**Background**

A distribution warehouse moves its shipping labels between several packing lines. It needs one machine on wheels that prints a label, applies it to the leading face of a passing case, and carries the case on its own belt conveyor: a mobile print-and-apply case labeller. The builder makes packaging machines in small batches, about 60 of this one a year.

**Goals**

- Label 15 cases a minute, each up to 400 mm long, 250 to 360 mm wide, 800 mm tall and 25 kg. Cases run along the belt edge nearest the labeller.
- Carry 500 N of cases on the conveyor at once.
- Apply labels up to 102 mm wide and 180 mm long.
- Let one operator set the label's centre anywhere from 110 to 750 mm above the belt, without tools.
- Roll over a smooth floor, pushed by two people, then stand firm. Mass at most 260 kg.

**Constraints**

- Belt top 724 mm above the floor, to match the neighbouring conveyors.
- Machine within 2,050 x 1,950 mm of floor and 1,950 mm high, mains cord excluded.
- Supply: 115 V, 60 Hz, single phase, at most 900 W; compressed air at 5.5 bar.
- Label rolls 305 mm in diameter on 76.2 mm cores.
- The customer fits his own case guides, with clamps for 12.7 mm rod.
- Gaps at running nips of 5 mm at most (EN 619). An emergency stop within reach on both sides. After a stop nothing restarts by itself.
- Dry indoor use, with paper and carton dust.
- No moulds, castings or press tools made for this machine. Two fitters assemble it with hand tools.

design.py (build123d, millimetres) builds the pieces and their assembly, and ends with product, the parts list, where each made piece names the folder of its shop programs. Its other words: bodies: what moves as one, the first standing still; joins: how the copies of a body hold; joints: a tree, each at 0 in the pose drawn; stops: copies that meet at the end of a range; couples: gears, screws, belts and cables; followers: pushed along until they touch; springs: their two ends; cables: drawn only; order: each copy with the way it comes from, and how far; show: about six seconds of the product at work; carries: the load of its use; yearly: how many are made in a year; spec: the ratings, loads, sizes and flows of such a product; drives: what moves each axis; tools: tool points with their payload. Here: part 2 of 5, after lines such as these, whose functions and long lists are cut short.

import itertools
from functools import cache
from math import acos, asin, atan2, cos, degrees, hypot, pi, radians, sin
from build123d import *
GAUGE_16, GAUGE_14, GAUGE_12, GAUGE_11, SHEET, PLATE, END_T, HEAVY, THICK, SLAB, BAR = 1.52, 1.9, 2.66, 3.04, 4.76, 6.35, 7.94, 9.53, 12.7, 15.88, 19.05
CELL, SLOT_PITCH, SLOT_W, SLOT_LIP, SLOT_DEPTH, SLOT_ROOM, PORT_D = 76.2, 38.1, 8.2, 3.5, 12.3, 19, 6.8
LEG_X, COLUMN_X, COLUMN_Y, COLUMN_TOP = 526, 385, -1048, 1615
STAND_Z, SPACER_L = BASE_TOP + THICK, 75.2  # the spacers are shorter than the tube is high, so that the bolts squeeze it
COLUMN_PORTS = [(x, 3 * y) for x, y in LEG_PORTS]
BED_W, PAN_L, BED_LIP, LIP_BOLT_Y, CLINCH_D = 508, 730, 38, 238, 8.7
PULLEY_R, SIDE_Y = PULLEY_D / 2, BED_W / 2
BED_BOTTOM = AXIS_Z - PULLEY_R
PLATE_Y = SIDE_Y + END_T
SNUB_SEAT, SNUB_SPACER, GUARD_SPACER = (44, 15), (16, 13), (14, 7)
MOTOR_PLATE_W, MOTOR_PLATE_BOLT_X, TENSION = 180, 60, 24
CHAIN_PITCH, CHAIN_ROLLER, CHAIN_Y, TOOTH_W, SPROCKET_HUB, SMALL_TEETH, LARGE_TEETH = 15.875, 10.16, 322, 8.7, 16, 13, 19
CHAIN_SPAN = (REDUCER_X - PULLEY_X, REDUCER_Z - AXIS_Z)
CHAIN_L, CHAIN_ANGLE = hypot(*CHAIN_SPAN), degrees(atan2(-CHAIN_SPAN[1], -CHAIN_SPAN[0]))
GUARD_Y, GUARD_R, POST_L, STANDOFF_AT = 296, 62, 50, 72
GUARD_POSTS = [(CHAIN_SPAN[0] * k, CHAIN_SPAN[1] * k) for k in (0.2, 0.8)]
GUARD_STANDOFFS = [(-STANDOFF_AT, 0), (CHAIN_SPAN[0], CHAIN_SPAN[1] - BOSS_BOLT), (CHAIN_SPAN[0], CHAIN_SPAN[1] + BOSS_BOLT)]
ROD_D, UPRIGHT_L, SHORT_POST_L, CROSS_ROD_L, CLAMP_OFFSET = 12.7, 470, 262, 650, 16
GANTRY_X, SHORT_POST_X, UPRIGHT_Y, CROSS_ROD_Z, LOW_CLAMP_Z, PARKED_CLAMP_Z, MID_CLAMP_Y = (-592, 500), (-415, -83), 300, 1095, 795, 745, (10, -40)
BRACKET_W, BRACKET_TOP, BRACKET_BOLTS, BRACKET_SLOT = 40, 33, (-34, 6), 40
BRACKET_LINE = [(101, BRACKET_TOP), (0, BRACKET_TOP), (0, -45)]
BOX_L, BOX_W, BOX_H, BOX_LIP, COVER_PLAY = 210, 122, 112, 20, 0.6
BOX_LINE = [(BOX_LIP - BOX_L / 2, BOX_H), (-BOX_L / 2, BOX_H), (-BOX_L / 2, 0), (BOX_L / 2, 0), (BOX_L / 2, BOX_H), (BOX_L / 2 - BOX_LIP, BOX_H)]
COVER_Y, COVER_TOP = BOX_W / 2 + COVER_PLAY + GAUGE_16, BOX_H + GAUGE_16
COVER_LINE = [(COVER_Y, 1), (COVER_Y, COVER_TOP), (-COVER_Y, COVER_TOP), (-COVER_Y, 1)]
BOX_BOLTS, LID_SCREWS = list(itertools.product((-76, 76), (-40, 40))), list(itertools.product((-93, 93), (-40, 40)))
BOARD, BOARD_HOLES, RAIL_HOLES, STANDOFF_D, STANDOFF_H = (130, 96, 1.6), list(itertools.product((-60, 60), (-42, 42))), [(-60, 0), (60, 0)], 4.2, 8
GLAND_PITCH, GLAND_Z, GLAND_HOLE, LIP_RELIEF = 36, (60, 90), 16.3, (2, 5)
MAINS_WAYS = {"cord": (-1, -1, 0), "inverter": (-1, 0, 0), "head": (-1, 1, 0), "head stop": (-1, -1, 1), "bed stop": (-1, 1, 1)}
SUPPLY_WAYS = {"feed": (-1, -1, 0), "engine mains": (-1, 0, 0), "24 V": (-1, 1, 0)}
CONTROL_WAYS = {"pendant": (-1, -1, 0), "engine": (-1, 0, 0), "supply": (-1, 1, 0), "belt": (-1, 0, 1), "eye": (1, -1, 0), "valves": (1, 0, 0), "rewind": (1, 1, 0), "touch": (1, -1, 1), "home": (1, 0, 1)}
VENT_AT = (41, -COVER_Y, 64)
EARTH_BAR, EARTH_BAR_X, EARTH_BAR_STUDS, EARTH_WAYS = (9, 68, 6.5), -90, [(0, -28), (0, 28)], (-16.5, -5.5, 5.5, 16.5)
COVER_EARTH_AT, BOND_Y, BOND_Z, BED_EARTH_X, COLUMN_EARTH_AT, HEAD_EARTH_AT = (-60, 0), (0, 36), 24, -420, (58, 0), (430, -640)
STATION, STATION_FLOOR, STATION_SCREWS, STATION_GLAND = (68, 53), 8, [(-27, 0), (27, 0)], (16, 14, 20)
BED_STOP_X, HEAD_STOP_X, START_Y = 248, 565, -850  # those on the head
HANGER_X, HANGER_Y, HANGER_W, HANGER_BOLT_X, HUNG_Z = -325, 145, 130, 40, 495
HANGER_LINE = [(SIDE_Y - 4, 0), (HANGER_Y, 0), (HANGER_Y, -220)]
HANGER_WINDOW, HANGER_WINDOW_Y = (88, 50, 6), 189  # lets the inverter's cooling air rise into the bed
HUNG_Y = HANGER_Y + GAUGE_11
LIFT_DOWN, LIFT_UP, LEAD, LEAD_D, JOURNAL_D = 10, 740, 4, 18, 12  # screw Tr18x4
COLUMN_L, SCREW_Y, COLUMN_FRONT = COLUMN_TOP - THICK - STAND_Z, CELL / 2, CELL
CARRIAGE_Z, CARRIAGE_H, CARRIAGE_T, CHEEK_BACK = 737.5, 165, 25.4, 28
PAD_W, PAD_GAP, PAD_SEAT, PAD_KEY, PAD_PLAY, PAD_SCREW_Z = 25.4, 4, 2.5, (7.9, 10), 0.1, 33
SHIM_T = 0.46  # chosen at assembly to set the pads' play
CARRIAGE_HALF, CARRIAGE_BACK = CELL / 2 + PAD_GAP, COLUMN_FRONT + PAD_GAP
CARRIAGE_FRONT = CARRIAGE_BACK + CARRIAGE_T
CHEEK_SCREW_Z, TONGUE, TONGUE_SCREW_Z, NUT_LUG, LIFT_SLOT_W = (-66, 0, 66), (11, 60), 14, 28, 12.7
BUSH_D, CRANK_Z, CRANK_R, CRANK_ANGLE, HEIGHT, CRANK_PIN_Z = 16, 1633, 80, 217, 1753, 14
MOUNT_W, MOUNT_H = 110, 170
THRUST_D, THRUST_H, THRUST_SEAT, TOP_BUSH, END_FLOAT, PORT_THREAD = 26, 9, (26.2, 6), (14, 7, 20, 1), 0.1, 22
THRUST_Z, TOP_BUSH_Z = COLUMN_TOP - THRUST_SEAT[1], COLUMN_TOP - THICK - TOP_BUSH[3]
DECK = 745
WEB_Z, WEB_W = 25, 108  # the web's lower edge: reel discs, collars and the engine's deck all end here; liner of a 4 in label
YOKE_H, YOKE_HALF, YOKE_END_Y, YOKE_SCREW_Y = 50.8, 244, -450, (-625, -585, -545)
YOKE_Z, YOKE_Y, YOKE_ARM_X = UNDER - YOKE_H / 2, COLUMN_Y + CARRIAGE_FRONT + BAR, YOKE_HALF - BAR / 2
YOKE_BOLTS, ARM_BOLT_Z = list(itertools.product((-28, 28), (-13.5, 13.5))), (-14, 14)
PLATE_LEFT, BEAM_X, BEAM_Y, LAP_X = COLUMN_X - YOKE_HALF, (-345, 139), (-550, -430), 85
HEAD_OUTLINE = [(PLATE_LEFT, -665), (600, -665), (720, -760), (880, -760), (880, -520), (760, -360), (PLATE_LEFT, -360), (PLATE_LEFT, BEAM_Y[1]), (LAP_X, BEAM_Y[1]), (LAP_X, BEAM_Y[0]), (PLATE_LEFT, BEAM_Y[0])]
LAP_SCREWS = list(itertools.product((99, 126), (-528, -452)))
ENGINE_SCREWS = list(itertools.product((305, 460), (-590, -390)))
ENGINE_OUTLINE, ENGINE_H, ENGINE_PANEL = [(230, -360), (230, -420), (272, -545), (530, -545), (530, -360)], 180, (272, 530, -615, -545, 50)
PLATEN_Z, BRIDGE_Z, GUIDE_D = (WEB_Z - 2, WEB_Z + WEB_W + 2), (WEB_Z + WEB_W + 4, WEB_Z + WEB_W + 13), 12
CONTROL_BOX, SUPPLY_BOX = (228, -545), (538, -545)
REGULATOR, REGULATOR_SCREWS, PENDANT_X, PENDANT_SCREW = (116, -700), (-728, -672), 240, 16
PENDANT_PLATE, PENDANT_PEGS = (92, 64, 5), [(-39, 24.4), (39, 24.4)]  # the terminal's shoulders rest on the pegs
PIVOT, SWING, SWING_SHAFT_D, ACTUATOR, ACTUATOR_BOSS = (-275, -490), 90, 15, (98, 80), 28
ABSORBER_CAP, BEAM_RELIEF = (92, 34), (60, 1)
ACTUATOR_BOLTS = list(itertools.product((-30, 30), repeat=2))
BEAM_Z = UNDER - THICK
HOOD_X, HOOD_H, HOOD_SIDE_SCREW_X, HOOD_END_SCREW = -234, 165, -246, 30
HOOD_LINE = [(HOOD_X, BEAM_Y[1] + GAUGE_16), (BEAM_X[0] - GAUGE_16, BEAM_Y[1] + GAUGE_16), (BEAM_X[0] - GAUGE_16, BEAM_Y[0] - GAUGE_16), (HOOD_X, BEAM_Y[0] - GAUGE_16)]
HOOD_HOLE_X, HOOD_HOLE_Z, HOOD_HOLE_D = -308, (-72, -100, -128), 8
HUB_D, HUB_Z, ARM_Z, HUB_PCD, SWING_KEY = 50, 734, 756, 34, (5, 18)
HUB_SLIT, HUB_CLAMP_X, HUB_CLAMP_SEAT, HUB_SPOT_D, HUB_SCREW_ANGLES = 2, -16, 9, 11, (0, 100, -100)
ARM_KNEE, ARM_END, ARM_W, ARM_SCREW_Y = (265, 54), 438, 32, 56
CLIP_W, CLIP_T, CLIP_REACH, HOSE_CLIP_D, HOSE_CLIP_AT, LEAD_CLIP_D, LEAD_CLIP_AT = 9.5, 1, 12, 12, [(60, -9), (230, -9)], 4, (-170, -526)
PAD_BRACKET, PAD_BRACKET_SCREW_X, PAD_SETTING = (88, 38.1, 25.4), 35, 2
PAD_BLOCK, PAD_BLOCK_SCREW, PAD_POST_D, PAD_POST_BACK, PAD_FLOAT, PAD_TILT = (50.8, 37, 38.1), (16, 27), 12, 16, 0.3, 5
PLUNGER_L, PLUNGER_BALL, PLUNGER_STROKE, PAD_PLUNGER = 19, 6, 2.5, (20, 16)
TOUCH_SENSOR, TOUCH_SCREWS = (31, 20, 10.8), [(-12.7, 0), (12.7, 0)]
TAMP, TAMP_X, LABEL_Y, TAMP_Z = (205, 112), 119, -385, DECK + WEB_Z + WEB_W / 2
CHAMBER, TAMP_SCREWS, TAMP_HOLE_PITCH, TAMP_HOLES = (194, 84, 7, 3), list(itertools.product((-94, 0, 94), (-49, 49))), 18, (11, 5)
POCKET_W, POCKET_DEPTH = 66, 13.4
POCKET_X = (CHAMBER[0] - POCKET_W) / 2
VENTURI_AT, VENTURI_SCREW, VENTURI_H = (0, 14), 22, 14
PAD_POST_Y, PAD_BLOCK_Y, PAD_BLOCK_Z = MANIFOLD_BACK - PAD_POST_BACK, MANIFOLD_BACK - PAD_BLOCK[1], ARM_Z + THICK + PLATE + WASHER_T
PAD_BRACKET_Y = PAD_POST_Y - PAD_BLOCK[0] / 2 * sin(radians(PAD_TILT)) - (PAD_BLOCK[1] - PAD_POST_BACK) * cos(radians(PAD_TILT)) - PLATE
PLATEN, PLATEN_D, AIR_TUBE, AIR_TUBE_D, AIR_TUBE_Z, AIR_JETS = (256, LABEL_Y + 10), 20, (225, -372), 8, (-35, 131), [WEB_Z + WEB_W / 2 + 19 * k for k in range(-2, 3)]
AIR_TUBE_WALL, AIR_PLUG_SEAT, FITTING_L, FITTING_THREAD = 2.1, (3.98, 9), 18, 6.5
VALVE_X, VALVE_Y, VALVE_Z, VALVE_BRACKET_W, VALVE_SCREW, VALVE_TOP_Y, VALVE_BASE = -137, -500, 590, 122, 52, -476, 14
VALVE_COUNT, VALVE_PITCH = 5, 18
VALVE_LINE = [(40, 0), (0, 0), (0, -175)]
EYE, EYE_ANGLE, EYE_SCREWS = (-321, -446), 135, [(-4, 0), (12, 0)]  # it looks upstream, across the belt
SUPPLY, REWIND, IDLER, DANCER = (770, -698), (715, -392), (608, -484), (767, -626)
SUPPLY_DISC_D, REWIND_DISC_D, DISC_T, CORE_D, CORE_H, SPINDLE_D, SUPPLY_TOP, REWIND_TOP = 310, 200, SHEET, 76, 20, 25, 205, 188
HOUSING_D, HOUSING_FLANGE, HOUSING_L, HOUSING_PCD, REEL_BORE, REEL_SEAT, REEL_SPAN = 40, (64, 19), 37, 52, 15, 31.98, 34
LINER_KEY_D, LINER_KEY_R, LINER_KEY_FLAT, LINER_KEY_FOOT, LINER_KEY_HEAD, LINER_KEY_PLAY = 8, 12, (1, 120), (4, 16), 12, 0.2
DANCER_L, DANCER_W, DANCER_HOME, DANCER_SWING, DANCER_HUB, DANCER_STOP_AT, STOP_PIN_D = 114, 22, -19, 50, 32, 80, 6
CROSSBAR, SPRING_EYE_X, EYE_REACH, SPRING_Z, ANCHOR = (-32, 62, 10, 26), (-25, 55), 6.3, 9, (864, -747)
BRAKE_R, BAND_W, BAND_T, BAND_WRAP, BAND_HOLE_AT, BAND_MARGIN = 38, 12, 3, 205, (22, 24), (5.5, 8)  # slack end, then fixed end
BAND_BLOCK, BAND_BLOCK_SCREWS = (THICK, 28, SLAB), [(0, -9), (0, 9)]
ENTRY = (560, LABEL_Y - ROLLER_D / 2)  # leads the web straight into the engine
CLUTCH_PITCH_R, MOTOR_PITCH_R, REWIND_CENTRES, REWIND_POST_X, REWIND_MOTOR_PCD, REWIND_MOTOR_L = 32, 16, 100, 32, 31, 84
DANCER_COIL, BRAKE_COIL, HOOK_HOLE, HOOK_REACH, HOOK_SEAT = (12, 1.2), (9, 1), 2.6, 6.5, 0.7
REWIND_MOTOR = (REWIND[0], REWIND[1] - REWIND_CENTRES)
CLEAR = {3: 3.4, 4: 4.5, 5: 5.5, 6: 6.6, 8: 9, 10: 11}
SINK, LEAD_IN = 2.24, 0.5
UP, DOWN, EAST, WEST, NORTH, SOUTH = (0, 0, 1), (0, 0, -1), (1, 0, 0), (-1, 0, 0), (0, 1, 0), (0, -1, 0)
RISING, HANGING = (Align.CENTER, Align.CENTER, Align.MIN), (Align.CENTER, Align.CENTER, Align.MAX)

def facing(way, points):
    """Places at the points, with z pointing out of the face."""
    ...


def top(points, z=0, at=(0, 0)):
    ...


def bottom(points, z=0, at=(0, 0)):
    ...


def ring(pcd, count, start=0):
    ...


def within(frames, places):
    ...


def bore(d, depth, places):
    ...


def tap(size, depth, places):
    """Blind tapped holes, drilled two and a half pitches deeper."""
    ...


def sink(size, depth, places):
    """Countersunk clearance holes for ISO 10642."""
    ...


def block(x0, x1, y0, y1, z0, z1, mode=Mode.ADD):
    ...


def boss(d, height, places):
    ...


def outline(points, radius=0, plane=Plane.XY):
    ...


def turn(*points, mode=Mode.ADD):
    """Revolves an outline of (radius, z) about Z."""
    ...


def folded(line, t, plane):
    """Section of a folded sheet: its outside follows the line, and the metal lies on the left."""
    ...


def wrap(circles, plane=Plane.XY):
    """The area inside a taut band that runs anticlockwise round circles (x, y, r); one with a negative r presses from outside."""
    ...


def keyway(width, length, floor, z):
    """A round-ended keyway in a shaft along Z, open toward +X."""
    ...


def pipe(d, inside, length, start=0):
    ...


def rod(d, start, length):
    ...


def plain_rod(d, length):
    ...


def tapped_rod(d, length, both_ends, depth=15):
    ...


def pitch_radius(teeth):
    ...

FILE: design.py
def make_chain():
    """Origin on the large sprocket, the small one toward -x."""
    large, small = pitch_radius(LARGE_TEETH), pitch_radius(SMALL_TEETH)
    on_large = [Vector(large, 0).rotate(Axis.Z, 360 * k / LARGE_TEETH) for k in range(-5, 6)]
    on_small = [Vector(-CHAIN_L, 0) + Vector(-small, 0).rotate(Axis.Z, 360 * k / SMALL_TEETH) for k in range(-3, 4)]
    links = round((on_small[0] - on_large[-1]).length / CHAIN_PITCH)
    run = lambda a, b: [a + (b - a) * k / links for k in range(1, links)]
    pins = on_large + run(on_large[-1], on_small[0]) + on_small + run(on_small[-1], on_large[0])
    with BuildPart() as part:
        for side in (1, -1):
            plane = Plane.XY.offset(side * 6.8)
            extrude(wrap([(0, 0, large + 7), (-CHAIN_L, 0, small + 7)], plane), 2, both=True)
            extrude(wrap([(0, 0, large - 7), (-CHAIN_L, 0, small - 7)], plane), 2, both=True, mode=Mode.SUBTRACT)
        with Locations(*pins):
            Cylinder(CHAIN_ROLLER / 2, 12)
    return part.part


def guard_outline(r):
    return wrap([(0, 0, r), (*CHAIN_SPAN, r)])


def make_guard_back():
    with BuildPart() as part:
        extrude(guard_outline(GUARD_R + GAUGE_16), GAUGE_14)
        bore(32, GAUGE_14, bottom([(0, 0)]))
        bore(CLEAR[6], GAUGE_14, bottom(GUARD_POSTS + GUARD_STANDOFFS[:1]))
        with BuildSketch():  # the reducer slides to tension the chain
            with Locations(CHAIN_SPAN):
                SlotCenterToCenter(TENSION, 28)
            with Locations(*GUARD_STANDOFFS[1:]):
                SlotCenterToCenter(TENSION, CLEAR[6])
        extrude(amount=GAUGE_14, mode=Mode.SUBTRACT)
    return part.part


GUARD_SEAM = 0.5


def make_guard_band():
    """Origin on the upper bend, the lower one toward -x; the seam lies in the middle of the underside."""
    with BuildPart() as part:
        with BuildSketch():
            with Locations((-CHAIN_L / 2, 0)):
                SlotCenterToCenter(CHAIN_L, 2 * (GUARD_R + GAUGE_16))
                SlotCenterToCenter(CHAIN_L, 2 * GUARD_R, mode=Mode.SUBTRACT)
            with Locations((-CHAIN_L / 2, -GUARD_R)):
                Rectangle(GUARD_SEAM, 10, mode=Mode.SUBTRACT)
        extrude(amount=POST_L)
    return part.part


def make_guard_face():
    with BuildPart() as part:
        extrude(guard_outline(GUARD_R + GAUGE_16), GAUGE_16)
        bore(CLEAR[6], GAUGE_16, bottom(GUARD_POSTS))
    return part.part


def make_guard_standoff():
    return pipe(*GUARD_SPACER, GUARD_Y - PLATE_Y)


def make_post():
    return tapped_rod(ROD_D, POST_L, True)


# ---------------------------------------------------------------- Guide stands


def make_guide_bracket():
    with BuildPart() as part:
        extrude(folded(BRACKET_LINE, PLATE, Plane.XZ), BRACKET_W / 2, both=True)
        chamfer(part.edges().filter_by(Axis.Z).group_by(Axis.X)[-1], 4)
        bore(CLEAR[6], PLATE, facing(WEST, [(0, 0, z) for z in BRACKET_BOLTS]))
        with BuildSketch(Plane.XY.offset(BRACKET_TOP)):
            with Locations((UPRIGHT_Y - SIDE_Y + BRACKET_SLOT / 2, 0)):
                SlotCenterToCenter(BRACKET_SLOT, CLEAR[6])
        extrude(amount=-PLATE, mode=Mode.SUBTRACT)
    return part.part


def make_upright():
    return tapped_rod(ROD_D, UPRIGHT_L, False)


def make_short_post():
    return tapped_rod(ROD_D, SHORT_POST_L, False)


def make_cross_rod():
    return plain_rod(ROD_D, CROSS_ROD_L)


def make_cross_clamp():
    with BuildPart() as part:
        block(-CLAMP_OFFSET - 13, 13, -12, 12, -12, 12)
        fillet(part.edges(), 3)
        for knob in facing(EAST, [(13, 0, 0)]) + facing(WEST, [(-CLAMP_OFFSET - 13, 0, 0)]):
            boss(10, 8, [knob])
            with BuildSketch(Plane(knob).offset(8)):
                RegularPolygon(13, 5)
                fillet(vertices(), 5)
            extrude(amount=11)
        bore(ROD_D + 0.05, 24, top([(0, 0)], 12) + facing(NORTH, [(-CLAMP_OFFSET, 12, 0)]))
    return part.part


# ---------------------------------------------------------------- Boxes and electrics


def make_hanger():
    with BuildPart() as part:
        extrude(folded(HANGER_LINE, GAUGE_11, Plane.YZ), HANGER_W / 2, both=True)
        bore(CLEAR[6], GAUGE_11, top([(x, LIP_BOLT_Y) for x in (-HANGER_BOLT_X, HANGER_BOLT_X)]))
        bore(CLEAR[5], GAUGE_11, facing(SOUTH, [(y, HANGER_Y, HUNG_Z - BED_BOTTOM + x) for x, y in BOX_BOLTS]))
        with BuildSketch():
            with Locations((0, HANGER_WINDOW_Y)):
                RectangleRounded(*HANGER_WINDOW)
        extrude(amount=-GAUGE_11, mode=Mode.SUBTRACT)
    return part.part


def gland_places(ways):
    return {name: Plane((end * BOX_L / 2, column * GLAND_PITCH, GLAND_Z[row]), z_dir=(end, 0, 0)).location for name, (end, column, row) in ways.items()}


def box_base(standoffs, ways, bonds=()):
    with BuildPart() as part:
        extrude(folded(BOX_LINE, GAUGE_16, Plane.XZ), BOX_W / 2, both=True)
        with Locations((0, 0, BOX_H)), GridLocations(1, BOX_W, 1, 2):  # room for the cover's bends
            Box(BOX_L, 2 * LIP_RELIEF[0], 2 * LIP_RELIEF[1], mode=Mode.SUBTRACT)
        if bonds:
            bore(4, GAUGE_16, bottom(EARTH_BAR_STUDS, at=(EARTH_BAR_X, 0)) + facing(WEST, [(-BOX_L / 2, y, BOND_Z) for y in bonds]))
        bore(CLEAR[5], GAUGE_16, bottom(BOX_BOLTS))
        bore(STANDOFF_D, GAUGE_16, bottom(standoffs))
        bore(2.7, GAUGE_16, top(LID_SCREWS, BOX_H))
        bore(GLAND_HOLE, GAUGE_16, gland_places(ways).values())
    return part.part


def make_mains_base():
    return box_base(RAIL_HOLES, MAINS_WAYS, BOND_Y)


def make_supply_base():
    return box_base(BOARD_HOLES, SUPPLY_WAYS, BOND_Y[:1])


def make_control_base():
    return box_base(BOARD_HOLES, CONTROL_WAYS)


def box_cover():
    extrude(folded(COVER_LINE, GAUGE_16, Plane.YZ), BOX_L / 2, both=True)
    bore(CLEAR[4], GAUGE_16, top(LID_SCREWS, COVER_TOP))


def make_control_cover():
    with BuildPart() as part:
        box_cover()
        bore(GLAND_HOLE, GAUGE_16, facing(SOUTH, [VENT_AT]))
    return part.part


def make_vent_plug():
    with BuildPart() as part:
        turn((0, -10), (8, -10), (8, 0), (10.5, 0), (10.5, 2.5), (8, 4), (0, 4))
    return part.part


def make_head_connector():
    with BuildPart() as part:
        turn((0, -14), (6, -14), (6, -10), (8, -10), (8, 0), (10.5, 0), (10.5, 3), (9, 3), (9, 6), (11, 6), (11, 20), (9, 20), (9, 38), (6, 46), (0, 46))
    return part.part


def make_supply_cover():
    with BuildPart() as part:
        box_cover()
        bore(4, GAUGE_16, top([COVER_EARTH_AT], COVER_TOP))
    return part.part


def make_board():
    with BuildPart() as part:
        with BuildSketch():
            Rectangle(*BOARD[:2])
        extrude(amount=BOARD[2])
        bore(3.2, BOARD[2], bottom(BOARD_HOLES))
    return part.part


def make_power_supply():
    with BuildPart() as part:
        Box(*BOARD, align=RISING)
        block(-42, 52, -37, 37, 0, 34)
        block(-58, -46, -30, 30, 0, 14)
        with Locations((5, 0, 34)), GridLocations(10, 1, 8, 1):
            Box(4, 56, 4, mode=Mode.SUBTRACT)
        bore(CLEAR[3], BOARD[2], bottom(BOARD_HOLES))
    return part.part


def make_din_rail():
    with BuildPart() as part:
        half = [(13.5, 0), (13.5, 6.5), (17.5, 6.5), (17.5, 7.5), (12.5, 7.5), (12.5, 1)]  # EN 60715, 35 x 7.5
        extrude(outline(half + [(-y, z) for y, z in half[::-1]], plane=Plane.YZ), 68, both=True)
        bore(CLEAR[3], 1, bottom(RAIL_HOLES))
    return part.part


def rail_module(width, length, height):
    with BuildPart() as part:
        block(-width / 2, width / 2, -length / 2, length / 2, 4, height - 18)
        block(-width / 2, width / 2, -20, 20, 4, height)
        block(-width / 2, width / 2, -17.5, 17.5, 6.5, 7.5, Mode.SUBTRACT)
        block(-width / 2, width / 2, -16.9, 16.9, 4, 7.5, Mode.SUBTRACT)
    return part.part


def make_contactor():
    return rail_module(45, 58, 62)


def make_breaker():
    return rail_module(18, 82, 68)


def make_rail_terminal():
    return rail_module(6, 48, 44)


def make_earth_bar():
    width, _, height = EARTH_BAR
    with BuildPart() as part:
        Box(*EARTH_BAR, align=RISING)
        boss(6, 3, top([(0, y) for y in EARTH_WAYS], height))  # a clamping screw for each core
        bore(3.4, width, facing(EAST, [(width / 2, y, height / 2) for y in EARTH_WAYS]))
        bore(CLEAR[4], height, bottom(EARTH_BAR_STUDS))
    return part.part


def make_earth_lug():
    with BuildPart() as part:
        extrude(wrap([(0, 0, 5), (0, -16, 3.5)]), 1)
        boss(6, 8, facing(SOUTH, [(0, -11, 3.5)]))
        bore(4.3, 1, bottom([(0, 0)]))
    return part.part


def make_mains_plug():
    """NEMA 5-15P, lying on its side."""
    with BuildPart() as part:
        extrude(outline([(0, -7), (18, -8), (26, -15), (48, -15), (48, 15), (26, 15), (18, 8), (0, 7)], 2), 26)
        with Locations((56, 0, 9)), GridLocations(1, 12.7, 1, 2):
            Box(16, 1.5, 6.4)
        boss(4.8, 20, facing(EAST, [(48, 0, 21)]))
    return part.part


def make_station():
    """Housing of a push button, with two glands on its underside."""
    (side, height), (pitch, reach, z) = STATION, STATION_GLAND
    with BuildPart() as part:
        with BuildSketch():
            RectangleRounded(side, side, 6)
        extrude(amount=height)
        chamfer(part.faces().sort_by(Axis.Z)[-1].edges(), 2)
        with BuildSketch(Plane.XY.offset(height - 18)):  # seam of the lid
            RectangleRounded(side + 2, side + 2, 7)
            RectangleRounded(side - 2, side - 2, 5, mode=Mode.SUBTRACT)
        extrude(amount=1, mode=Mode.SUBTRACT)
        boss(16, reach, facing(SOUTH, [(x, -side / 2, z) for x in (-pitch, pitch)]))
        bore(22, 14, top([(0, 0)], height))  # IEC 60947-5-1, 22 mm
        bore(8, height - STATION_FLOOR, top(STATION_SCREWS, height))
        bore(CLEAR[4], STATION_FLOOR, bottom(STATION_SCREWS))
    return part.part


def make_stop_button():
    with BuildPart() as part:
        turn((0, -14), (11, -14), (11, 0), (14.5, 0), (14.5, 12), (20, 14), (20, 22), (14, 27), (0, 28))
    return part.part


def make_start_button():
    with BuildPart() as part:
        turn((0, -14), (11, -14), (11, 0), (14.5, 0), (14.5, 11), (11.5, 11), (11.5, 9), (0, 9))
    return part.part


INVERTER_GLANDS = {"mains": (24, 60), "motor": (-24, 60), "run": (0, 84)}


def make_inverter():
    with BuildPart() as part:
        block(-87, 108, -52, 52, 0, 104)
        fillet(part.edges().filter_by(Axis.X).group_by(Axis.Z)[-1], 5)
        block(-62, -60, -53, 53, 101, 105, Mode.SUBTRACT)
        with Locations((0, 0, 46)), GridLocations(1, 104, 1, 2):  # seam between heat sink and cover
            Box(220, 2, 1.5, mode=Mode.SUBTRACT)
        with Locations((108, 0, HANGER_WINDOW_Y - HUNG_Y), (-87, 0, 26)), GridLocations(1, 10, 1, 9):  # air comes in below and leaves on top
            Box(16, 4, 40, mode=Mode.SUBTRACT)
        boss(20, 14, facing(WEST, [(-87, *gland) for gland in INVERTER_GLANDS.values()]))
        bore(5, 12, bottom(BOX_BOLTS))
    return part.part


def make_inverter_keypad():
    with BuildPart() as part:
        extrude(outline([(16, -49), (106, -49), (106, 49), (16, 49)], 9, Plane.XY.offset(104)), 6)
        block(72, 94, -32, 32, 109, 110, Mode.SUBTRACT)
        with Locations((42, 0, 110)), GridLocations(20, 24, 2, 3):
            Cylinder(7, 1.5, align=RISING)
    return part.part


# ---------------------------------------------------------------- Lift; origins on the column's middle


def make_top_plate():
    with BuildPart() as part:
        with BuildSketch():
            RectangleRounded(CELL, 2 * CELL, 3)
        extrude(amount=THICK)
        sink(8, THICK, top(COLUMN_PORTS, THICK))
        bore(*THRUST_SEAT, top([(0, SCREW_Y)], THICK))  # seat of thrust bearing 51101
        bore(TOP_BUSH[0], THICK, top([(0, SCREW_Y)], THICK))
        chamfer(part.edges().filter_by(GeomType.CIRCLE).group_by(Axis.Z)[-1].sort_by(SortBy.RADIUS)[-1], LEAD_IN)
    return part.part


def make_screw_bush():
    return pipe(BUSH_D, JOURNAL_D + 0.06, 12)


def make_top_bush():
    """Its flange takes the screw's thrust when the head is cranked down."""
    d, length, flange, thick = TOP_BUSH
    inside = JOURNAL_D / 2 + 0.03
    with BuildPart() as part:
        turn((inside, 0), (flange / 2, 0), (flange / 2, thick), (d / 2, thick), (d / 2, length), (inside, length))
    return part.part


def make_thrust_race():
    """Housing washer and cage."""
    return pipe(THRUST_D, JOURNAL_D + 1, THRUST_H - 2.75)


def make_thrust_collar():
    return pipe(THRUST_D, JOURNAL_D + 0.02, 2.7, THRUST_H - 2.7)


def make_lead_screw():
    shoulder, end = TOP_BUSH_Z - END_FLOAT - STAND_Z, CRANK_Z - STAND_Z
    with BuildPart() as part:
        turn((0, -11), (JOURNAL_D / 2, -11), (JOURNAL_D / 2, 2), (LEAD_D / 2, 2), (LEAD_D / 2, shoulder), (JOURNAL_D / 2, shoulder), (JOURNAL_D / 2, end), (5, end), (5, end + 24), (0, end + 24))
        bore(4, 10, facing(NORTH, [(0, 5, end + CRANK_PIN_Z)]))
    return part.part


def make_lift_nut():
    with BuildPart() as part:
        Cylinder(15, TONGUE[1] - 10)
        block(-TONGUE[0] / 2, TONGUE[0] / 2, 0, NUT_LUG, 5 - TONGUE[1] / 2, TONGUE[1] / 2 - 5)
        bore(LEAD_D + 0.1, TONGUE[1], top([(0, 0)], TONGUE[1] / 2))
        bore(6, 15, facing(NORTH, [(0, NUT_LUG, z) for z in (-TONGUE_SCREW_Z, TONGUE_SCREW_Z)]))
    return part.part


def make_tongue():
    thickness = CARRIAGE_BACK - SCREW_Y - NUT_LUG
    with BuildPart() as part:
        with BuildSketch():
            SlotOverall(TONGUE[1], TONGUE[0])
        extrude(amount=thickness)
        bore(CLEAR[6], thickness, bottom([(-TONGUE_SCREW_Z, 0), (TONGUE_SCREW_Z, 0)]))
    return part.part


def make_crank():
    with BuildPart() as part:
        turn((0, 0), (15, 0), (17, 4), (17, 28), (14, 32), (0, 32))
        extrude(wrap([(0, 0, 14), (CRANK_R, 0, 10)], Plane.XY.offset(18)), 13)
        handle = HEIGHT - CRANK_Z
        revolve(outline([(CRANK_R + r, z) for r, z in [(0, 31), (7, 31), (7, 38), (9, 42), (11.5, handle - 3), (9, handle), (0, handle)]], plane=Plane.XZ), Axis((CRANK_R, 0, 0), UP))
        bore(10.04, 25, bottom([(0, 0)]))
        bore(4, 34, facing(NORTH, [(0, 17, CRANK_PIN_Z)]))
    return part.part


def make_slide_pad():
    """Its back lies at y = 0 and its key points to +y."""
    face, (key, reach) = PAD_SEAT - SHIM_T + PAD_GAP - PAD_PLAY, PAD_KEY
    half = [(PAD_W / 2, 0), (PAD_W / 2, face), (key / 2, face), (key / 2, face + reach)]
    with BuildPart() as part:
        extrude(outline(half + [(-x, y) for x, y in half[::-1]]), CARRIAGE_H / 2, both=True)
        bore(4, face + reach, facing(SOUTH, [(0, 0, z) for z in (-PAD_SCREW_Z, PAD_SCREW_Z)]))
    return part.part


def make_pad_shim():
    with BuildPart() as part:
        with BuildSketch():
            Rectangle(PAD_W - 0.6, CARRIAGE_H - 2)
        extrude(amount=SHIM_T)
        bore(CLEAR[4], SHIM_T, bottom([(0, -PAD_SCREW_Z), (0, PAD_SCREW_Z)]))
    return part.part


PAD_GROOVE, SIDE_SLOT_Y, CHEEK_SCREW_Y = PAD_W + 0.2, 1.5 * SLOT_PITCH, CARRIAGE_BACK + CARRIAGE_T / 2
FRONT_PAD_SCREWS = [(x, CARRIAGE_FRONT, z) for x in (-SLOT_PITCH / 2, SLOT_PITCH / 2) for z in (-PAD_SCREW_Z, PAD_SCREW_Z)]
TONGUE_SCREWS = [(0, CARRIAGE_FRONT, z) for z in (-TONGUE_SCREW_Z, TONGUE_SCREW_Z)]
YOKE_SEATS = [(x, YOKE_Z - CARRIAGE_Z + z) for x, z in YOKE_BOLTS]


def make_carriage_plate():
    with BuildPart() as part:
        block(-CARRIAGE_HALF, CARRIAGE_HALF, CARRIAGE_BACK, CARRIAGE_FRONT, -CARRIAGE_H / 2, CARRIAGE_H / 2)
        with Locations((0, CARRIAGE_BACK, 0)), GridLocations(SLOT_PITCH, 1, 2, 1):
            Box(PAD_GROOVE, 2 * PAD_SEAT, CARRIAGE_H, mode=Mode.SUBTRACT)
        sink(4, CARRIAGE_T, facing(NORTH, FRONT_PAD_SCREWS))
        sink(6, CARRIAGE_T, facing(NORTH, TONGUE_SCREWS))
        tap(8, 16, facing(NORTH, [(x, CARRIAGE_FRONT, z) for x, z in YOKE_SEATS]))
        for side in (1, -1):
            tap(8, 20, facing((side, 0, 0), [(side * CARRIAGE_HALF, CHEEK_SCREW_Y, z) for z in CHEEK_SCREW_Z]))
    return part.part


def cheek():
    outside = CARRIAGE_HALF + THICK
    block(CARRIAGE_HALF, outside, CHEEK_BACK, CARRIAGE_FRONT, -CARRIAGE_H / 2, CARRIAGE_H / 2)
    with Locations((CARRIAGE_HALF, SIDE_SLOT_Y, 0)):
        Box(2 * PAD_SEAT, PAD_GROOVE, CARRIAGE_H, mode=Mode.SUBTRACT)
    sink(4, THICK, facing(EAST, [(outside, SIDE_SLOT_Y, z) for z in (-PAD_SCREW_Z, PAD_SCREW_Z)]))
    sink(8, THICK, facing(EAST, [(outside, CHEEK_SCREW_Y, z) for z in CHEEK_SCREW_Z]))


def make_cheek():
    with BuildPart() as part:
        cheek()
    return part.part


def make_lock_cheek():
    with BuildPart() as part:
        cheek()
        bore(8, THICK, facing(EAST, [(CARRIAGE_HALF + THICK, SCREW_Y, 0)]))
    return part.part


def make_lock_lever():
    with BuildPart() as part:
        turn((0, 0), (4, 0), (4, 25), (7, 25), (7, 33), (9, 33), (9, 52), (0, 52))
        extrude(outline([(0, 38), (65, 54), (65, 61), (0, 51)], 2, Plane.XZ), 5.5, both=True)
    return part.part


def make_mount_plate():
    with BuildPart() as part:
        with BuildSketch():
            RectangleRounded(MOUNT_W, MOUNT_H, 4)
        extrude(amount=BAR)
        bore(CLEAR[8], BAR, bottom(YOKE_SEATS))
    return part.part


# ---------------------------------------------------------------- Head


def make_yoke_bar():
    with BuildPart() as part:
        block(-YOKE_HALF, YOKE_HALF, 0, BAR, -YOKE_H / 2, YOKE_H / 2)
        bore(CLEAR[8], BAR, facing(SOUTH, [(x, 0, z) for x, z in YOKE_BOLTS + list(itertools.product((-YOKE_ARM_X, YOKE_ARM_X), ARM_BOLT_Z))]))
        bore(4, BAR, facing(SOUTH, [(PENDANT_X - COLUMN_X + x, 0, 0) for x in (-PENDANT_SCREW, PENDANT_SCREW)]))
        bore(4, BAR, facing(SOUTH, [(HEAD_STOP_X - COLUMN_X + x, 0, z) for x, z in STATION_SCREWS]))
    return part.part


def make_yoke_arm():
    root = YOKE_Y + BAR
    with BuildPart() as part:
        block(-BAR / 2, BAR / 2, 0, YOKE_END_Y - root, -YOKE_H / 2, YOKE_H / 2)
        tap(8, 24, facing(SOUTH, [(0, 0, z) for z in ARM_BOLT_Z]))
        tap(8, 20, top([(0, y - root) for y in YOKE_SCREW_Y], YOKE_H / 2))
        bore(5, BAR, facing(WEST, [(-BAR / 2, y - root, 5) for y in REGULATOR_SCREWS]))
        bore(4, BAR, facing(EAST, [(BAR / 2, START_Y - root + y, z) for y, z in STATION_SCREWS]))
    return part.part


DECK_SCREWS = [(COLUMN_X + s * YOKE_ARM_X, y) for s in (-1, 1) for y in YOKE_SCREW_Y]
HOUSING_SCREWS = ring(HOUSING_PCD, 3, 30)
REWIND_POSTS = [(-REWIND_POST_X, 0), (REWIND_POST_X, 0)]
DANCER_PLAN = Pos(*DANCER) * Rot(Z=DANCER_HOME)
DANCER_STOPS = [tuple((DANCER_PLAN * Rot(Z=swing) * Pos(side * (DANCER_W + STOP_PIN_D) / 2, DANCER_STOP_AT)).position)[:2] for swing, side in ((0, 1), (DANCER_SWING, -1))]
BRAKE_EYE, DANCER_EYE = ((DANCER_PLAN * Pos(x, CROSSBAR[2] - EYE_REACH)).position for x in SPRING_EYE_X)
# The band's slack end leaves the drum on the tangent to its eye on the dancer
BAND_OUTSIDE, TO_BRAKE_EYE, TO_DANCER_EYE = BRAKE_R + BAND_T, BRAKE_EYE - Vector(*SUPPLY), DANCER_EYE - Vector(*ANCHOR)
BAND_LEAN = acos((BAND_OUTSIDE + GAUGE_16 / 2) / TO_BRAKE_EYE.length)
BAND_PLAN = Pos(*SUPPLY) * Rot(Z=degrees(atan2(TO_BRAKE_EYE.Y, TO_BRAKE_EYE.X) + BAND_LEAN))
BAND_BLOCK_PLAN = BAND_PLAN * Rot(Z=BAND_WRAP) * Pos(BAND_OUTSIDE + BAND_BLOCK[0] / 2, BAND_HOLE_AT[1])
BRAKE_SPRING = (*BRAKE_COIL, round(TO_BRAKE_EYE.length * sin(BAND_LEAN) - BAND_HOLE_AT[0] - HOOK_REACH - HOOK_SEAT, 1))
DANCER_SPRING = (*DANCER_COIL, round(TO_DANCER_EYE.length - HOOK_REACH - HOOK_SEAT, 1))
TAB_Z = DECK + SPRING_Z - GAUGE_16 / 2
AIR_SCREW = (AIR_TUBE[0], HEAD_OUTLINE[5][1], THICK / 2)


def make_head_plate():
    with BuildPart() as part:
        extrude(outline(HEAD_OUTLINE, 8), THICK)
        sink(8, THICK, top(DECK_SCREWS + LAP_SCREWS, THICK))
        sink(6, THICK, top(REWIND_POSTS, THICK, REWIND_MOTOR) + bottom(ENGINE_SCREWS + [IDLER, ENTRY]))
        for middle in (CONTROL_BOX, SUPPLY_BOX):
            bore(5, THICK, bottom([(y, x) for x, y in BOX_BOLTS], at=middle))
        for reel in (SUPPLY, REWIND, DANCER):
            bore(HOUSING_D + 0.1, THICK, bottom([reel]))
            bore(5, THICK, bottom(HOUSING_SCREWS, at=reel))
        bore(STOP_PIN_D, THICK, bottom(DANCER_STOPS))
        bore(4, THICK, bottom([ANCHOR, HEAD_EARTH_AT]) + within([BAND_BLOCK_PLAN], bottom(BAND_BLOCK_SCREWS)))
        bore(AIR_TUBE_D + 0.1, THICK, bottom([AIR_TUBE]))
        bore(4, AIR_SCREW[1] - AIR_TUBE[1], facing(NORTH, [AIR_SCREW]))
    return part.part


HOOD_SCREWS = [(WEST, BEAM_X[0], PIVOT[1] - HOOD_END_SCREW), (WEST, BEAM_X[0], PIVOT[1] + HOOD_END_SCREW), (SOUTH, HOOD_SIDE_SCREW_X, BEAM_Y[0]), (NORTH, HOOD_SIDE_SCREW_X, BEAM_Y[1])]
VALVE_TOP_SCREWS = [(VALVE_X + x, VALVE_TOP_Y) for x in (-VALVE_SCREW, VALVE_SCREW)]


def hood_screws(z, out=0):
    return [p * Pos(Z=out) for way, x, y in HOOD_SCREWS for p in facing(way, [(x, y, z)])]


def make_beam():
    (x0, x1), (y0, y1), (run, ease) = BEAM_X, BEAM_Y, BEAM_RELIEF
    with BuildPart() as part:
        with BuildSketch():  # the end is eased, so that the hood's bends go over it
            Polygon((x0, y0 + ease), (x0 + run, y0), (x1, y0), (x1, y1), (x0 + run, y1), (x0, y1 - ease), align=None)
            fillet(vertices().group_by(Axis.X)[0] + vertices().group_by(Axis.X)[-1], 4)
        extrude(amount=THICK)
        bore(8, THICK, bottom(LAP_SCREWS))
        bore(ACTUATOR_BOSS + 0.2, THICK, bottom([PIVOT]))
        sink(6, THICK, top(ACTUATOR_BOLTS, THICK, PIVOT))
        bore(5, THICK, bottom(VALVE_TOP_SCREWS))
        bore(4, THICK, bottom([LEAD_CLIP_AT]))
        bore(3, THICK, within([Pos(*EYE) * Rot(Z=EYE_ANGLE)], bottom(EYE_SCREWS)))
        tap(5, 10.5, hood_screws(THICK / 2))
    return part.part


def make_hood():
    with BuildPart() as part:
        extrude(folded(HOOD_LINE, GAUGE_16, Plane.XY), HOOD_H, dir=DOWN)
        bore(CLEAR[5], GAUGE_16, hood_screws(-THICK / 2, GAUGE_16))
        bore(HOOD_HOLE_D, GAUGE_16, facing(SOUTH, [(HOOD_HOLE_X, BEAM_Y[0] - GAUGE_16, z) for z in HOOD_HOLE_Z]))
    return part.part


SWING_KEY_Z, SWING_KEY_FLOOR, AIR_PORT_Z = (HUB_Z + ARM_Z) / 2 - BEAM_Z, SWING_SHAFT_D / 2 - 3, -55

def make_swing_actuator():
    side, height = ACTUATOR
    with BuildPart() as part:
        Box(side, side, height, align=HANGING)
        chamfer(part.edges().filter_by(Axis.Z), 10)
        boss(ACTUATOR_BOSS, 8, top([(0, 0)]))
        boss(*ABSORBER_CAP, bottom([(0, 0)], -height))
        boss(14, 28, facing(EAST, [(30, y, -height - ABSORBER_CAP[1] / 2) for y in (-22, 22)]))  # shock absorbers M14 with 11 of travel, which also set both ends of the stroke
        boss(40, 30, bottom([(0, 0)], -height - ABSORBER_CAP[1]))  # switches for both ends of the stroke
        boss(12, 12, facing(EAST, [(side / 2, y, AIR_PORT_Z) for y in (-30, 30)]))
        bore(76, 48, top([(0, 0)], -22))
        block(-39, -9, -5, 5, -70, -22)
        bore(SWING_SHAFT_D + 0.1, height + 8, top([(0, 0)], 8))
        bore(6, 17, top(ACTUATOR_BOLTS))
    return part.part


def make_swing_vane():
    with BuildPart() as part:
        with Locations((0, 0, 0.1 - ACTUATOR[1])):
            Cylinder(SWING_SHAFT_D / 2, ACTUATOR[1] + ARM_Z - BEAM_Z + 10, align=RISING)
        with Locations(Rot(Z=-SWING / 2) * Pos(18.7, 0, -46)):
            Box(37.4, 9, 47.8)
        keyway(*SWING_KEY, SWING_KEY_FLOOR, SWING_KEY_Z)
    return part.part


HUB_SCREWS, HUB_H, HUB_KEYWAY = [ring(HUB_PCD, 1, angle)[0] for angle in HUB_SCREW_ANGLES], ARM_Z - HUB_Z, SWING_KEY_FLOOR + SWING_KEY[0] + 0.3


def make_swing_hub():
    """Slit on one side: its screw clamps it on the shaft, so that the key takes no reversing shocks."""
    r, inside = HUB_D / 2, SWING_SHAFT_D / 2 + 0.015
    with BuildPart() as part:
        turn((inside + 0.5, 0), (r - 0.5, 0), (r, 0.5), (r, HUB_H - 0.5), (r - 0.5, HUB_H), (inside + 0.5, HUB_H), (inside, HUB_H - 0.5), (inside, 0.5))
        block(0, HUB_KEYWAY, -SWING_KEY[0] / 2, SWING_KEY[0] / 2, 0, HUB_H, Mode.SUBTRACT)  # DIN 6885, 5 x 5
        bore(5, HUB_H, bottom(HUB_SCREWS))
        bore(HUB_SPOT_D, r, facing(NORTH, [(HUB_CLAMP_X, -HUB_CLAMP_SEAT, HUB_H / 2)]))
        bore(CLEAR[6], HUB_CLAMP_SEAT, facing(NORTH, [(HUB_CLAMP_X, 0, HUB_H / 2)]))
        bore(6, r, facing(SOUTH, [(HUB_CLAMP_X, 0, HUB_H / 2)]))
        block(-r, 0, -HUB_SLIT / 2, HUB_SLIT / 2, 0, HUB_H, Mode.SUBTRACT)
    return part.part


BRACKET_SEATS = [(TAMP_X - PIVOT[0] + x, ARM_SCREW_Y) for x in (-PAD_BRACKET_SCREW_X, PAD_BRACKET_SCREW_X)]
HOSE_CLIP_SEATS = [Rot(Z=degrees(atan2(ARM_KNEE[1], ARM_KNEE[0]))) * Pos(*spot, THICK) for spot in HOSE_CLIP_AT]


def make_swing_arm():
    (x, y), half = ARM_KNEE, ARM_W / 2
    with BuildPart() as part:
        with BuildSketch():
            Polygon((0, -half - 4), (x, y - half), (ARM_END, y - half), (ARM_END, y + half), (x, y + half), (0, half + 4), align=None)
            fillet(vertices().group_by(Axis.X)[-1], 6)
            Circle(HUB_D / 2 + 2)
        extrude(amount=THICK)
        bore(SWING_SHAFT_D + 0.3, THICK, bottom([(0, 0)]))
        sink(5, THICK, top(HUB_SCREWS, THICK))
        bore(5, THICK, bottom(BRACKET_SEATS))
        bore(4, THICK, HOSE_CLIP_SEATS)
    return part.part


def clip_loop(d):
    return d / 2 + CLIP_REACH, d / 2 + CLIP_T


def make_clip(d):
    """A P-clip with its loop along X; origin under its screw."""
    y, z = clip_loop(d)
    with BuildPart() as part:
        with BuildSketch(Plane.YZ):
            with Locations((y, 0)):
                Rectangle(y + CLIP_W / 2, 2 * CLIP_T, align=(Align.MAX, Align.MIN))
            with Locations((y, z)):
                Circle(d / 2 + CLIP_T)
                Circle(d / 2, mode=Mode.SUBTRACT)
        extrude(amount=CLIP_W / 2, both=True)
        bore(CLEAR[4], 2 * CLIP_T, bottom([(0, 0)]))
    return part.part


def make_pad_bracket():
    """Aluminium angle; origin in the middle of its heel."""
    (length, foot, height), (x, z) = PAD_BRACKET, PAD_PLUNGER
    with BuildPart() as part:
        extrude(outline([(0, 0), (foot, 0), (foot, PLATE), (PLATE, PLATE), (PLATE, height), (0, height)], plane=Plane.YZ), length / 2, both=True)
        bore(5 + PAD_SETTING, PLATE, top([(side * PAD_BRACKET_SCREW_X, PIVOT[1] + ARM_SCREW_Y - PAD_BRACKET_Y) for side in (-1, 1)], PLATE))  # sets the gap between pad and peel bar
        sink(6, PLATE, bottom([(0, PAD_POST_Y - PAD_BRACKET_Y)]))
        bore(10, PLATE, facing(SOUTH, [(-x, 0, z), (x, 0, z)]))
    return part.part


def make_pad_post():
    return tapped_rod(PAD_POST_D, PAD_BLOCK[2] + PAD_FLOAT, True, 12)


def make_pad_block():
    """Lets the pad turn flat onto a skewed case; origin at the foot of its post."""
    (width, depth, height), (x, z) = PAD_BLOCK, PAD_BLOCK_SCREW
    with BuildPart() as part:
        block(-width / 2, width / 2, PAD_POST_BACK - depth, PAD_POST_BACK, 0, height)
        bore(PAD_POST_D + 0.1, height, bottom([(0, 0)]))
        bore(CLEAR[5], depth, facing(NORTH, [(-x, PAD_POST_BACK, z), (x, PAD_POST_BACK, z)]))
    return part.part


def make_plunger():
    with BuildPart() as part:
        rod(10, -PLUNGER_L, PLUNGER_L)
        bore(PLUNGER_BALL + 0.1, PLUNGER_BALL, top([(0, 0)]))
        hexagon(5, -PLUNGER_L, 4 - PLUNGER_L, Mode.SUBTRACT)
    return part.part


def make_plunger_ball():
    with BuildPart() as part:
        with Locations((0, 0, PLUNGER_STROKE - PLUNGER_BALL / 2)):
            Sphere(PLUNGER_BALL / 2)
    return part.part


def make_touch_sensor():
    with BuildPart() as part:
        with BuildSketch():
            RectangleRounded(*TOUCH_SENSOR[:2], 2)
        extrude(amount=TOUCH_SENSOR[2])
        boss(8, 0.5, facing(NORTH, [(x, TOUCH_SENSOR[1] / 2, TOUCH_SENSOR[2] / 2) for x in (-5, 5)]))  # lenses
        bore(CLEAR[3], TOUCH_SENSOR[2], bottom(TOUCH_SCREWS))
    return part.part


MANIFOLD_SEATS = [(side * PAD_BLOCK_SCREW[0], PAD_BLOCK_Z + PAD_BLOCK_SCREW[1] - TAMP_Z) for side in (-1, 1)]
UNDER_MANIFOLD = Plane((0, -TAMP[1] / 2, SLAB / 2), x_dir=WEST, z_dir=SOUTH).location
VENTURI_SCREWS = [(-VENTURI_SCREW, 0), (VENTURI_SCREW, 0)]


def make_manifold():
    """Its front lies at z = 0."""
    with BuildPart() as part:
        with BuildSketch():
            RectangleRounded(*TAMP, 3)
        extrude(amount=SLAB)
        with BuildSketch():
            RectangleRounded(*CHAMBER[:3])
        extrude(amount=CHAMBER[3], mode=Mode.SUBTRACT)
        with BuildSketch():  # lightens the arm's end
            with GridLocations(2 * POCKET_X, 1, 2, 1):
                RectangleRounded(POCKET_W, *CHAMBER[1:3])
        extrude(amount=POCKET_DEPTH, mode=Mode.SUBTRACT)
        bore(4, SLAB, bottom(TAMP_SCREWS))
        bore(6.5, SLAB, bottom([VENTURI_AT]))
        tap(5, 8.5, top(MANIFOLD_SEATS, SLAB))
        tap(4, 7.5, top(VENTURI_SCREWS, SLAB, VENTURI_AT))
        tap(3, 6.5, within([UNDER_MANIFOLD], top(TOUCH_SCREWS)))
    return part.part


def make_tamp_pad():
    """Its face lies at z = 0."""
    with BuildPart() as part:
        with BuildSketch():
            RectangleRounded(*TAMP, 3)
            with GridLocations(TAMP_HOLE_PITCH, TAMP_HOLE_PITCH, *TAMP_HOLES):
                Circle(0.75, mode=Mode.SUBTRACT)
        extrude(amount=PLATE)
        sink(4, PLATE, bottom(TAMP_SCREWS))
    return part.part


def make_venturi():
    with BuildPart() as part:
        Box(60, 24, VENTURI_H, align=RISING)
        chamfer(part.edges().filter_by(Axis.Z), 2)
        boss(13, 26, facing(EAST, [(30, 0, VENTURI_H / 2)]))  # silencer
        boss(10, 12, facing(WEST, [(-30, y, VENTURI_H / 2) for y in (-6, 6)]))
        bore(CLEAR[4], VENTURI_H, bottom(VENTURI_SCREWS))
        bore(6.5, 10, bottom([(0, 0)]))
    return part.part


def make_air_tube():
    with BuildPart() as part:
        add(pipe(AIR_TUBE_D, AIR_TUBE_D - 2 * AIR_TUBE_WALL, AIR_TUBE_Z[1] - AIR_TUBE_Z[0], AIR_TUBE_Z[0]))
        bore(*AIR_PLUG_SEAT, top([(0, 0)], AIR_TUBE_Z[1]))
        tap(5, FITTING_THREAD, bottom([(0, 0)], AIR_TUBE_Z[0]))
        bore(1, 3, facing(EAST, [(AIR_TUBE_D / 2, 0, z) for z in AIR_JETS]))
    return part.part


def make_air_fitting():
    with BuildPart() as part:
        turn((3, -FITTING_L), (5, -FITTING_L), (5, -1), (4, 0), (2.5, 0), (2.5, 5), (1.25, 5), (1.25, -3), (3, -3))
    return part.part


def make_valve_bracket():
    with BuildPart() as part:
        extrude(folded(VALVE_LINE, GAUGE_11, Plane.YZ), VALVE_BRACKET_W / 2, both=True)
        bore(CLEAR[5], GAUGE_11, top([(x, VALVE_TOP_Y - VALVE_Y) for x in (-VALVE_SCREW, VALVE_SCREW)]))
        bore(CLEAR[5], GAUGE_11, facing(SOUTH, [(x, 0, VALVE_Z - BEAM_Z) for x in (-VALVE_SCREW, VALVE_SCREW)]))
    return part.part


SWING_VALVE, VACUUM_VALVE, BLOW_VALVE, ASSIST_VALVE, SOFT_START = (VALVE_PITCH * (k - VALVE_COUNT // 2) for k in range(VALVE_COUNT))
VALVE_PORTS = {"out": (SWING_VALVE, -24), "home": (SWING_VALVE, 20), "vacuum": (VACUUM_VALVE, 20), "blow": (BLOW_VALVE, 20), "assist": (ASSIST_VALVE, -24), "inlet": (SOFT_START, -24)}
VALVE_BOLTS = [(-VALVE_SCREW, 0), (VALVE_SCREW, 0)]


def make_valve_bank():
    with BuildPart() as part:
        Box(VALVE_BRACKET_W - 4, 80, VALVE_BASE, align=RISING)
        with GridLocations(VALVE_PITCH, 1, VALVE_COUNT, 1):
            Box(VALVE_PITCH - 1, 80, 40, align=RISING)
        boss(15, 22, top([(VACUUM_VALVE, -24), (ASSIST_VALVE, 20)], 40))  # regulators of ejector and air tube
        boss(11, 10, top(VALVE_PORTS.values(), 40))
        bore(CLEAR[5], VALVE_BASE, bottom(VALVE_BOLTS))
    return part.part


def make_valve_coils():
    with BuildPart() as part:
        block(-VALVE_COUNT * VALVE_PITCH / 2, VALVE_COUNT * VALVE_PITCH / 2, 40, 72, 6, 22)
        with Locations((0, 58, 22)), GridLocations(VALVE_PITCH, 1, VALVE_COUNT, 1):
            Box(VALVE_PITCH - 2, 36, 22, align=RISING)
    return part.part


def make_photo_eye():
    with BuildPart() as part:
        with BuildSketch():
            RectangleRounded(62, 24, 6)
        extrude(amount=18)
        boss(15, 10, facing(EAST, [(29, 0, 9)]))  # lens
        bore(CLEAR[3], 18, bottom(EYE_SCREWS))
    return part.part


def make_regulator():
    """Origin on its axis, level with the middle of the yoke."""
    back = PLATE_LEFT - REGULATOR[0]
    with BuildPart() as part:
        block(-21, back, -20, 20, -34, 16)
        block(back - 4, back, -36, 36, -5, 15)
        turn((0, 16), (15, 16), (15, 26), (19, 28), (18, 56), (15, 59), (0, 59))
        turn((0, -34), (18, -34), (18, -84), (10, -96), (4, -96), (4, -110), (0, -110))
        boss(10, 10, facing(NORTH, [(0, 20, -20)]))
        bore(CLEAR[5], 4, facing(EAST, [(back, y - REGULATOR[1], 5) for y in REGULATOR_SCREWS]))
    return part.part


def make_gauge():
    with BuildPart() as part:
        boss(12, 6, facing(WEST, [(-21, 0, -2)]))
        boss(42, 18, facing(WEST, [(-27, 0, -2)]))
        bore(37, 1.5, facing(WEST, [(-45, 0, -2)]))
    return part.part


def make_shut_off_valve():
    with BuildPart() as part:
        block(-24, 20, -66, -20, -52, -8)
        chamfer(part.edges().filter_by(Axis.Y), 4)
        boss(14, 26, bottom([(0, -44)], -52))  # 1/4 in inlet
    return part.part


def make_shut_off_knob():
    with BuildPart() as part:
        boss(40, 14, facing(SOUTH, [(-8, -66, -32)]))
        block(-28, 12, -98, -80, -38, -26)
    return part.part


def make_pendant_plate():
    with BuildPart() as part:
        with BuildSketch():
            RectangleRounded(*PENDANT_PLATE)
        extrude(amount=SHEET)
        bore(5, SHEET, bottom(PENDANT_PEGS))
        sink(4, SHEET, top([(-PENDANT_SCREW, 0), (PENDANT_SCREW, 0)], SHEET))
    return part.part


def make_pendant():
    with BuildPart() as part:
        extrude(outline([(-32, -72), (32, -72), (32, 20), (42, 32), (42, 78), (-42, 78), (-42, 32), (-32, 20)], 6), 24)
        boss(12, 14, facing(SOUTH, [(0, -72, 12)]))
        bore(30.1, 4, bottom([(0, 0)]))
    return part.part


def make_pendant_keypad():
    with BuildPart() as part:
        extrude(outline([(-29, -68), (29, -68), (29, 22), (39, 34), (39, 74), (-39, 74), (-39, 34), (-29, 22)], 4, Plane.XY.offset(24)), 3)
        block(-31, 31, 42, 66, 26, 27, Mode.SUBTRACT)
        with Locations((0, -22, 27)), GridLocations(13, 16, 4, 5):
            Box(10, 11, 1, align=RISING)
    return part.part


def make_engine_frame():
    (x0, x1, y0, y1, height), (bridge, roof) = ENGINE_PANEL, BRIDGE_Z
    with BuildPart() as part:
        extrude(outline(ENGINE_OUTLINE), WEB_Z, dir=UP)
        extrude(outline([(y0, 0), (y1, 0), (y1, height), (y0, height - 8)], plane=Plane.YZ.offset(x0)), x1 - x0, dir=EAST)
        boss(10, 1.5, facing(SOUTH, [(x, y0, 30) for x in (415, 440, 465)]))  # keys
        boss(7, 1.5, facing(SOUTH, [(x, y0, 10) for x in (x0 + 12, x1 - 12)]))  # screws of the panel
        block(238, 282, -420, LABEL_Y - 0.2, WEB_Z, roof)  # print head
        block(222, 282, LABEL_Y - 4, LABEL_Y + 4, bridge, roof)
        block(246, 276, LABEL_Y, PLATEN[1] + 13, bridge, roof)
        block(223, 238, LABEL_Y - 4, LABEL_Y + 4, WEB_Z - 10, WEB_Z)
        boss(4, bridge - WEB_Z, top([(225, LABEL_Y + 2)], WEB_Z))  # peel bar
        boss(10, bridge - WEB_Z, top(ring(PLATEN_D + 10.4, 1, 30), WEB_Z, PLATEN))  # pinches the liner on the platen, and so keeps it taut round the peel bar
        boss(25, 120, top([(340, -470), (450, -470)], WEB_Z))  # ribbon spindles
        boss(GUIDE_D, bridge - WEB_Z, top([(x, LABEL_Y - GUIDE_D / 2) for x in (330, 505)] + [(x, -368) for x in (300, 515)], WEB_Z))  # web and liner guides
        block(390, 415, LABEL_Y - 10, LABEL_Y + 10, WEB_Z, WEB_Z + 52)  # gap sensor
        block(390, 415, LABEL_Y - 1, LABEL_Y + 1, WEB_Z, WEB_Z + 52, Mode.SUBTRACT)
        bore(PLATEN_D + 0.3, 3, top([PLATEN], WEB_Z))
        bore(8.1, roof - 10, top([PLATEN], roof))
        bore(6, 16, bottom(ENGINE_SCREWS))
    return part.part


def make_engine_platen():
    (low, high), roof = PLATEN_Z, BRIDGE_Z[1]
    with BuildPart() as part:
        turn((0, 10.1), (4, 10.1), (4, low), (PLATEN_D / 2, low), (PLATEN_D / 2, high), (4, high), (4, roof), (0, roof))
    return part.part


def make_engine_cover():
    with BuildPart() as part:
        extrude(outline(ENGINE_OUTLINE, plane=Plane.XY.offset(WEB_Z)), ENGINE_H - WEB_Z - 3, dir=UP)
        with BuildSketch(Plane.XY.offset(WEB_Z)):
            add(outline(ENGINE_OUTLINE))
            offset(amount=-3, kind=Kind.INTERSECTION)
        extrude(amount=ENGINE_H, dir=UP, mode=Mode.SUBTRACT)
        block(220, 540, -400, -350, WEB_Z, BRIDGE_Z[1] + 5, Mode.SUBTRACT)
        boss(18, 9, facing(SOUTH, [(505, ENGINE_OUTLINE[2][1], 95)]))  # latch
    return part.part


def make_engine_lid():
    knee, corner = Vector(*ENGINE_OUTLINE[1]), Vector(*ENGINE_OUTLINE[2])
    along = (corner - knee).normalized()
    out = Vector(along.Y, -along.X) * 3
    a, b = knee + along * 45, knee + along * 70
    with BuildPart() as part:
        extrude(outline(ENGINE_OUTLINE, plane=Plane.XY.offset(ENGINE_H - 3)), 3, dir=UP)
        extrude(outline([a, b, b + out, a + out]), ENGINE_H, dir=UP)  # hinge strip
        with Locations(*[(a + b) / 2 + out + Vector(0, 0, WEB_Z + z) for z in (25, 75, 125)]):
            Cylinder(3, 40)  # knuckles
        boss(7, 1.5, top([(x, y) for x in (290, 515) for y in (-532, -373)], ENGINE_H))  # screws
        boss(24, 10, top([(480, -400)], ENGINE_H))
    return part.part


def make_engine_display():
    with BuildPart() as part:
        block(310, 390, ENGINE_PANEL[2] - 1, ENGINE_PANEL[2], 22, 38)
    return part.part


# ---------------------------------------------------------------- Reels, dancer and rewind drive


def make_reel_housing():
    r, (flange, under) = HOUSING_D / 2, HOUSING_FLANGE
    with BuildPart() as part:
        turn((16.5, 0), (r - 0.5, 0), (r, -0.5), (r, -THICK), (flange / 2, -THICK), (flange / 2, -under), (r, -under), (r, 0.5 - HOUSING_L), (r - 0.5, -HOUSING_L), (13.5, -HOUSING_L), (13.5, -REEL_SPAN), (REEL_SEAT / 2, -REEL_SPAN), (REEL_SEAT / 2, -0.5))  # seat of two bearings 6002
        bore(CLEAR[5], under, top(HOUSING_SCREWS, -THICK))
    return part.part


def make_reel_sleeve():
    return pipe(19, 16, REEL_SPAN - 18)


def spindle_post(root, height):
    r, shank = SPINDLE_D / 2, REEL_BORE / 2
    return [(0, height), (r - 1, height), (r, height - 1), (r, root), (shank, root), (shank, 1 - REEL_SPAN), (shank - 0.5, 0.5 - REEL_SPAN), (4.7, 0.5 - REEL_SPAN), (4.7, -2.5 - REEL_SPAN), (6, -2.5 - REEL_SPAN)]


SUPPLY_END, REWIND_STEPS = -54, (-50, -66, -94)
LINER_GROOVE, LINER_KEY_L = (LINER_KEY_D + LINER_KEY_PLAY, LINER_KEY_R - LINER_KEY_D / 2 - LINER_KEY_PLAY / 2), REWIND_TOP - WEB_Z + LINER_KEY_HEAD


def make_supply_spindle():
    with BuildPart() as part:
        turn(*spindle_post(WEB_Z + CORE_H, SUPPLY_TOP), (6, SUPPLY_END + 1.2), (4.8, SUPPLY_END), (0, SUPPLY_END))
    return part.part


def make_rewind_spindle():
    (plate, seat, end), (width, floor) = REWIND_STEPS, LINER_GROOVE
    with BuildPart() as part:
        turn(*spindle_post(WEB_Z, REWIND_TOP), (6, plate + 1), (5, plate), (5, seat), (3.1, seat), (3.1, seat - 3), (4, seat - 3), (4, end + 1), (3, end), (0, end))
        block(floor, SPINDLE_D, -width / 2, width / 2, WEB_Z, REWIND_TOP, Mode.SUBTRACT)  # takes the liner key
    return part.part
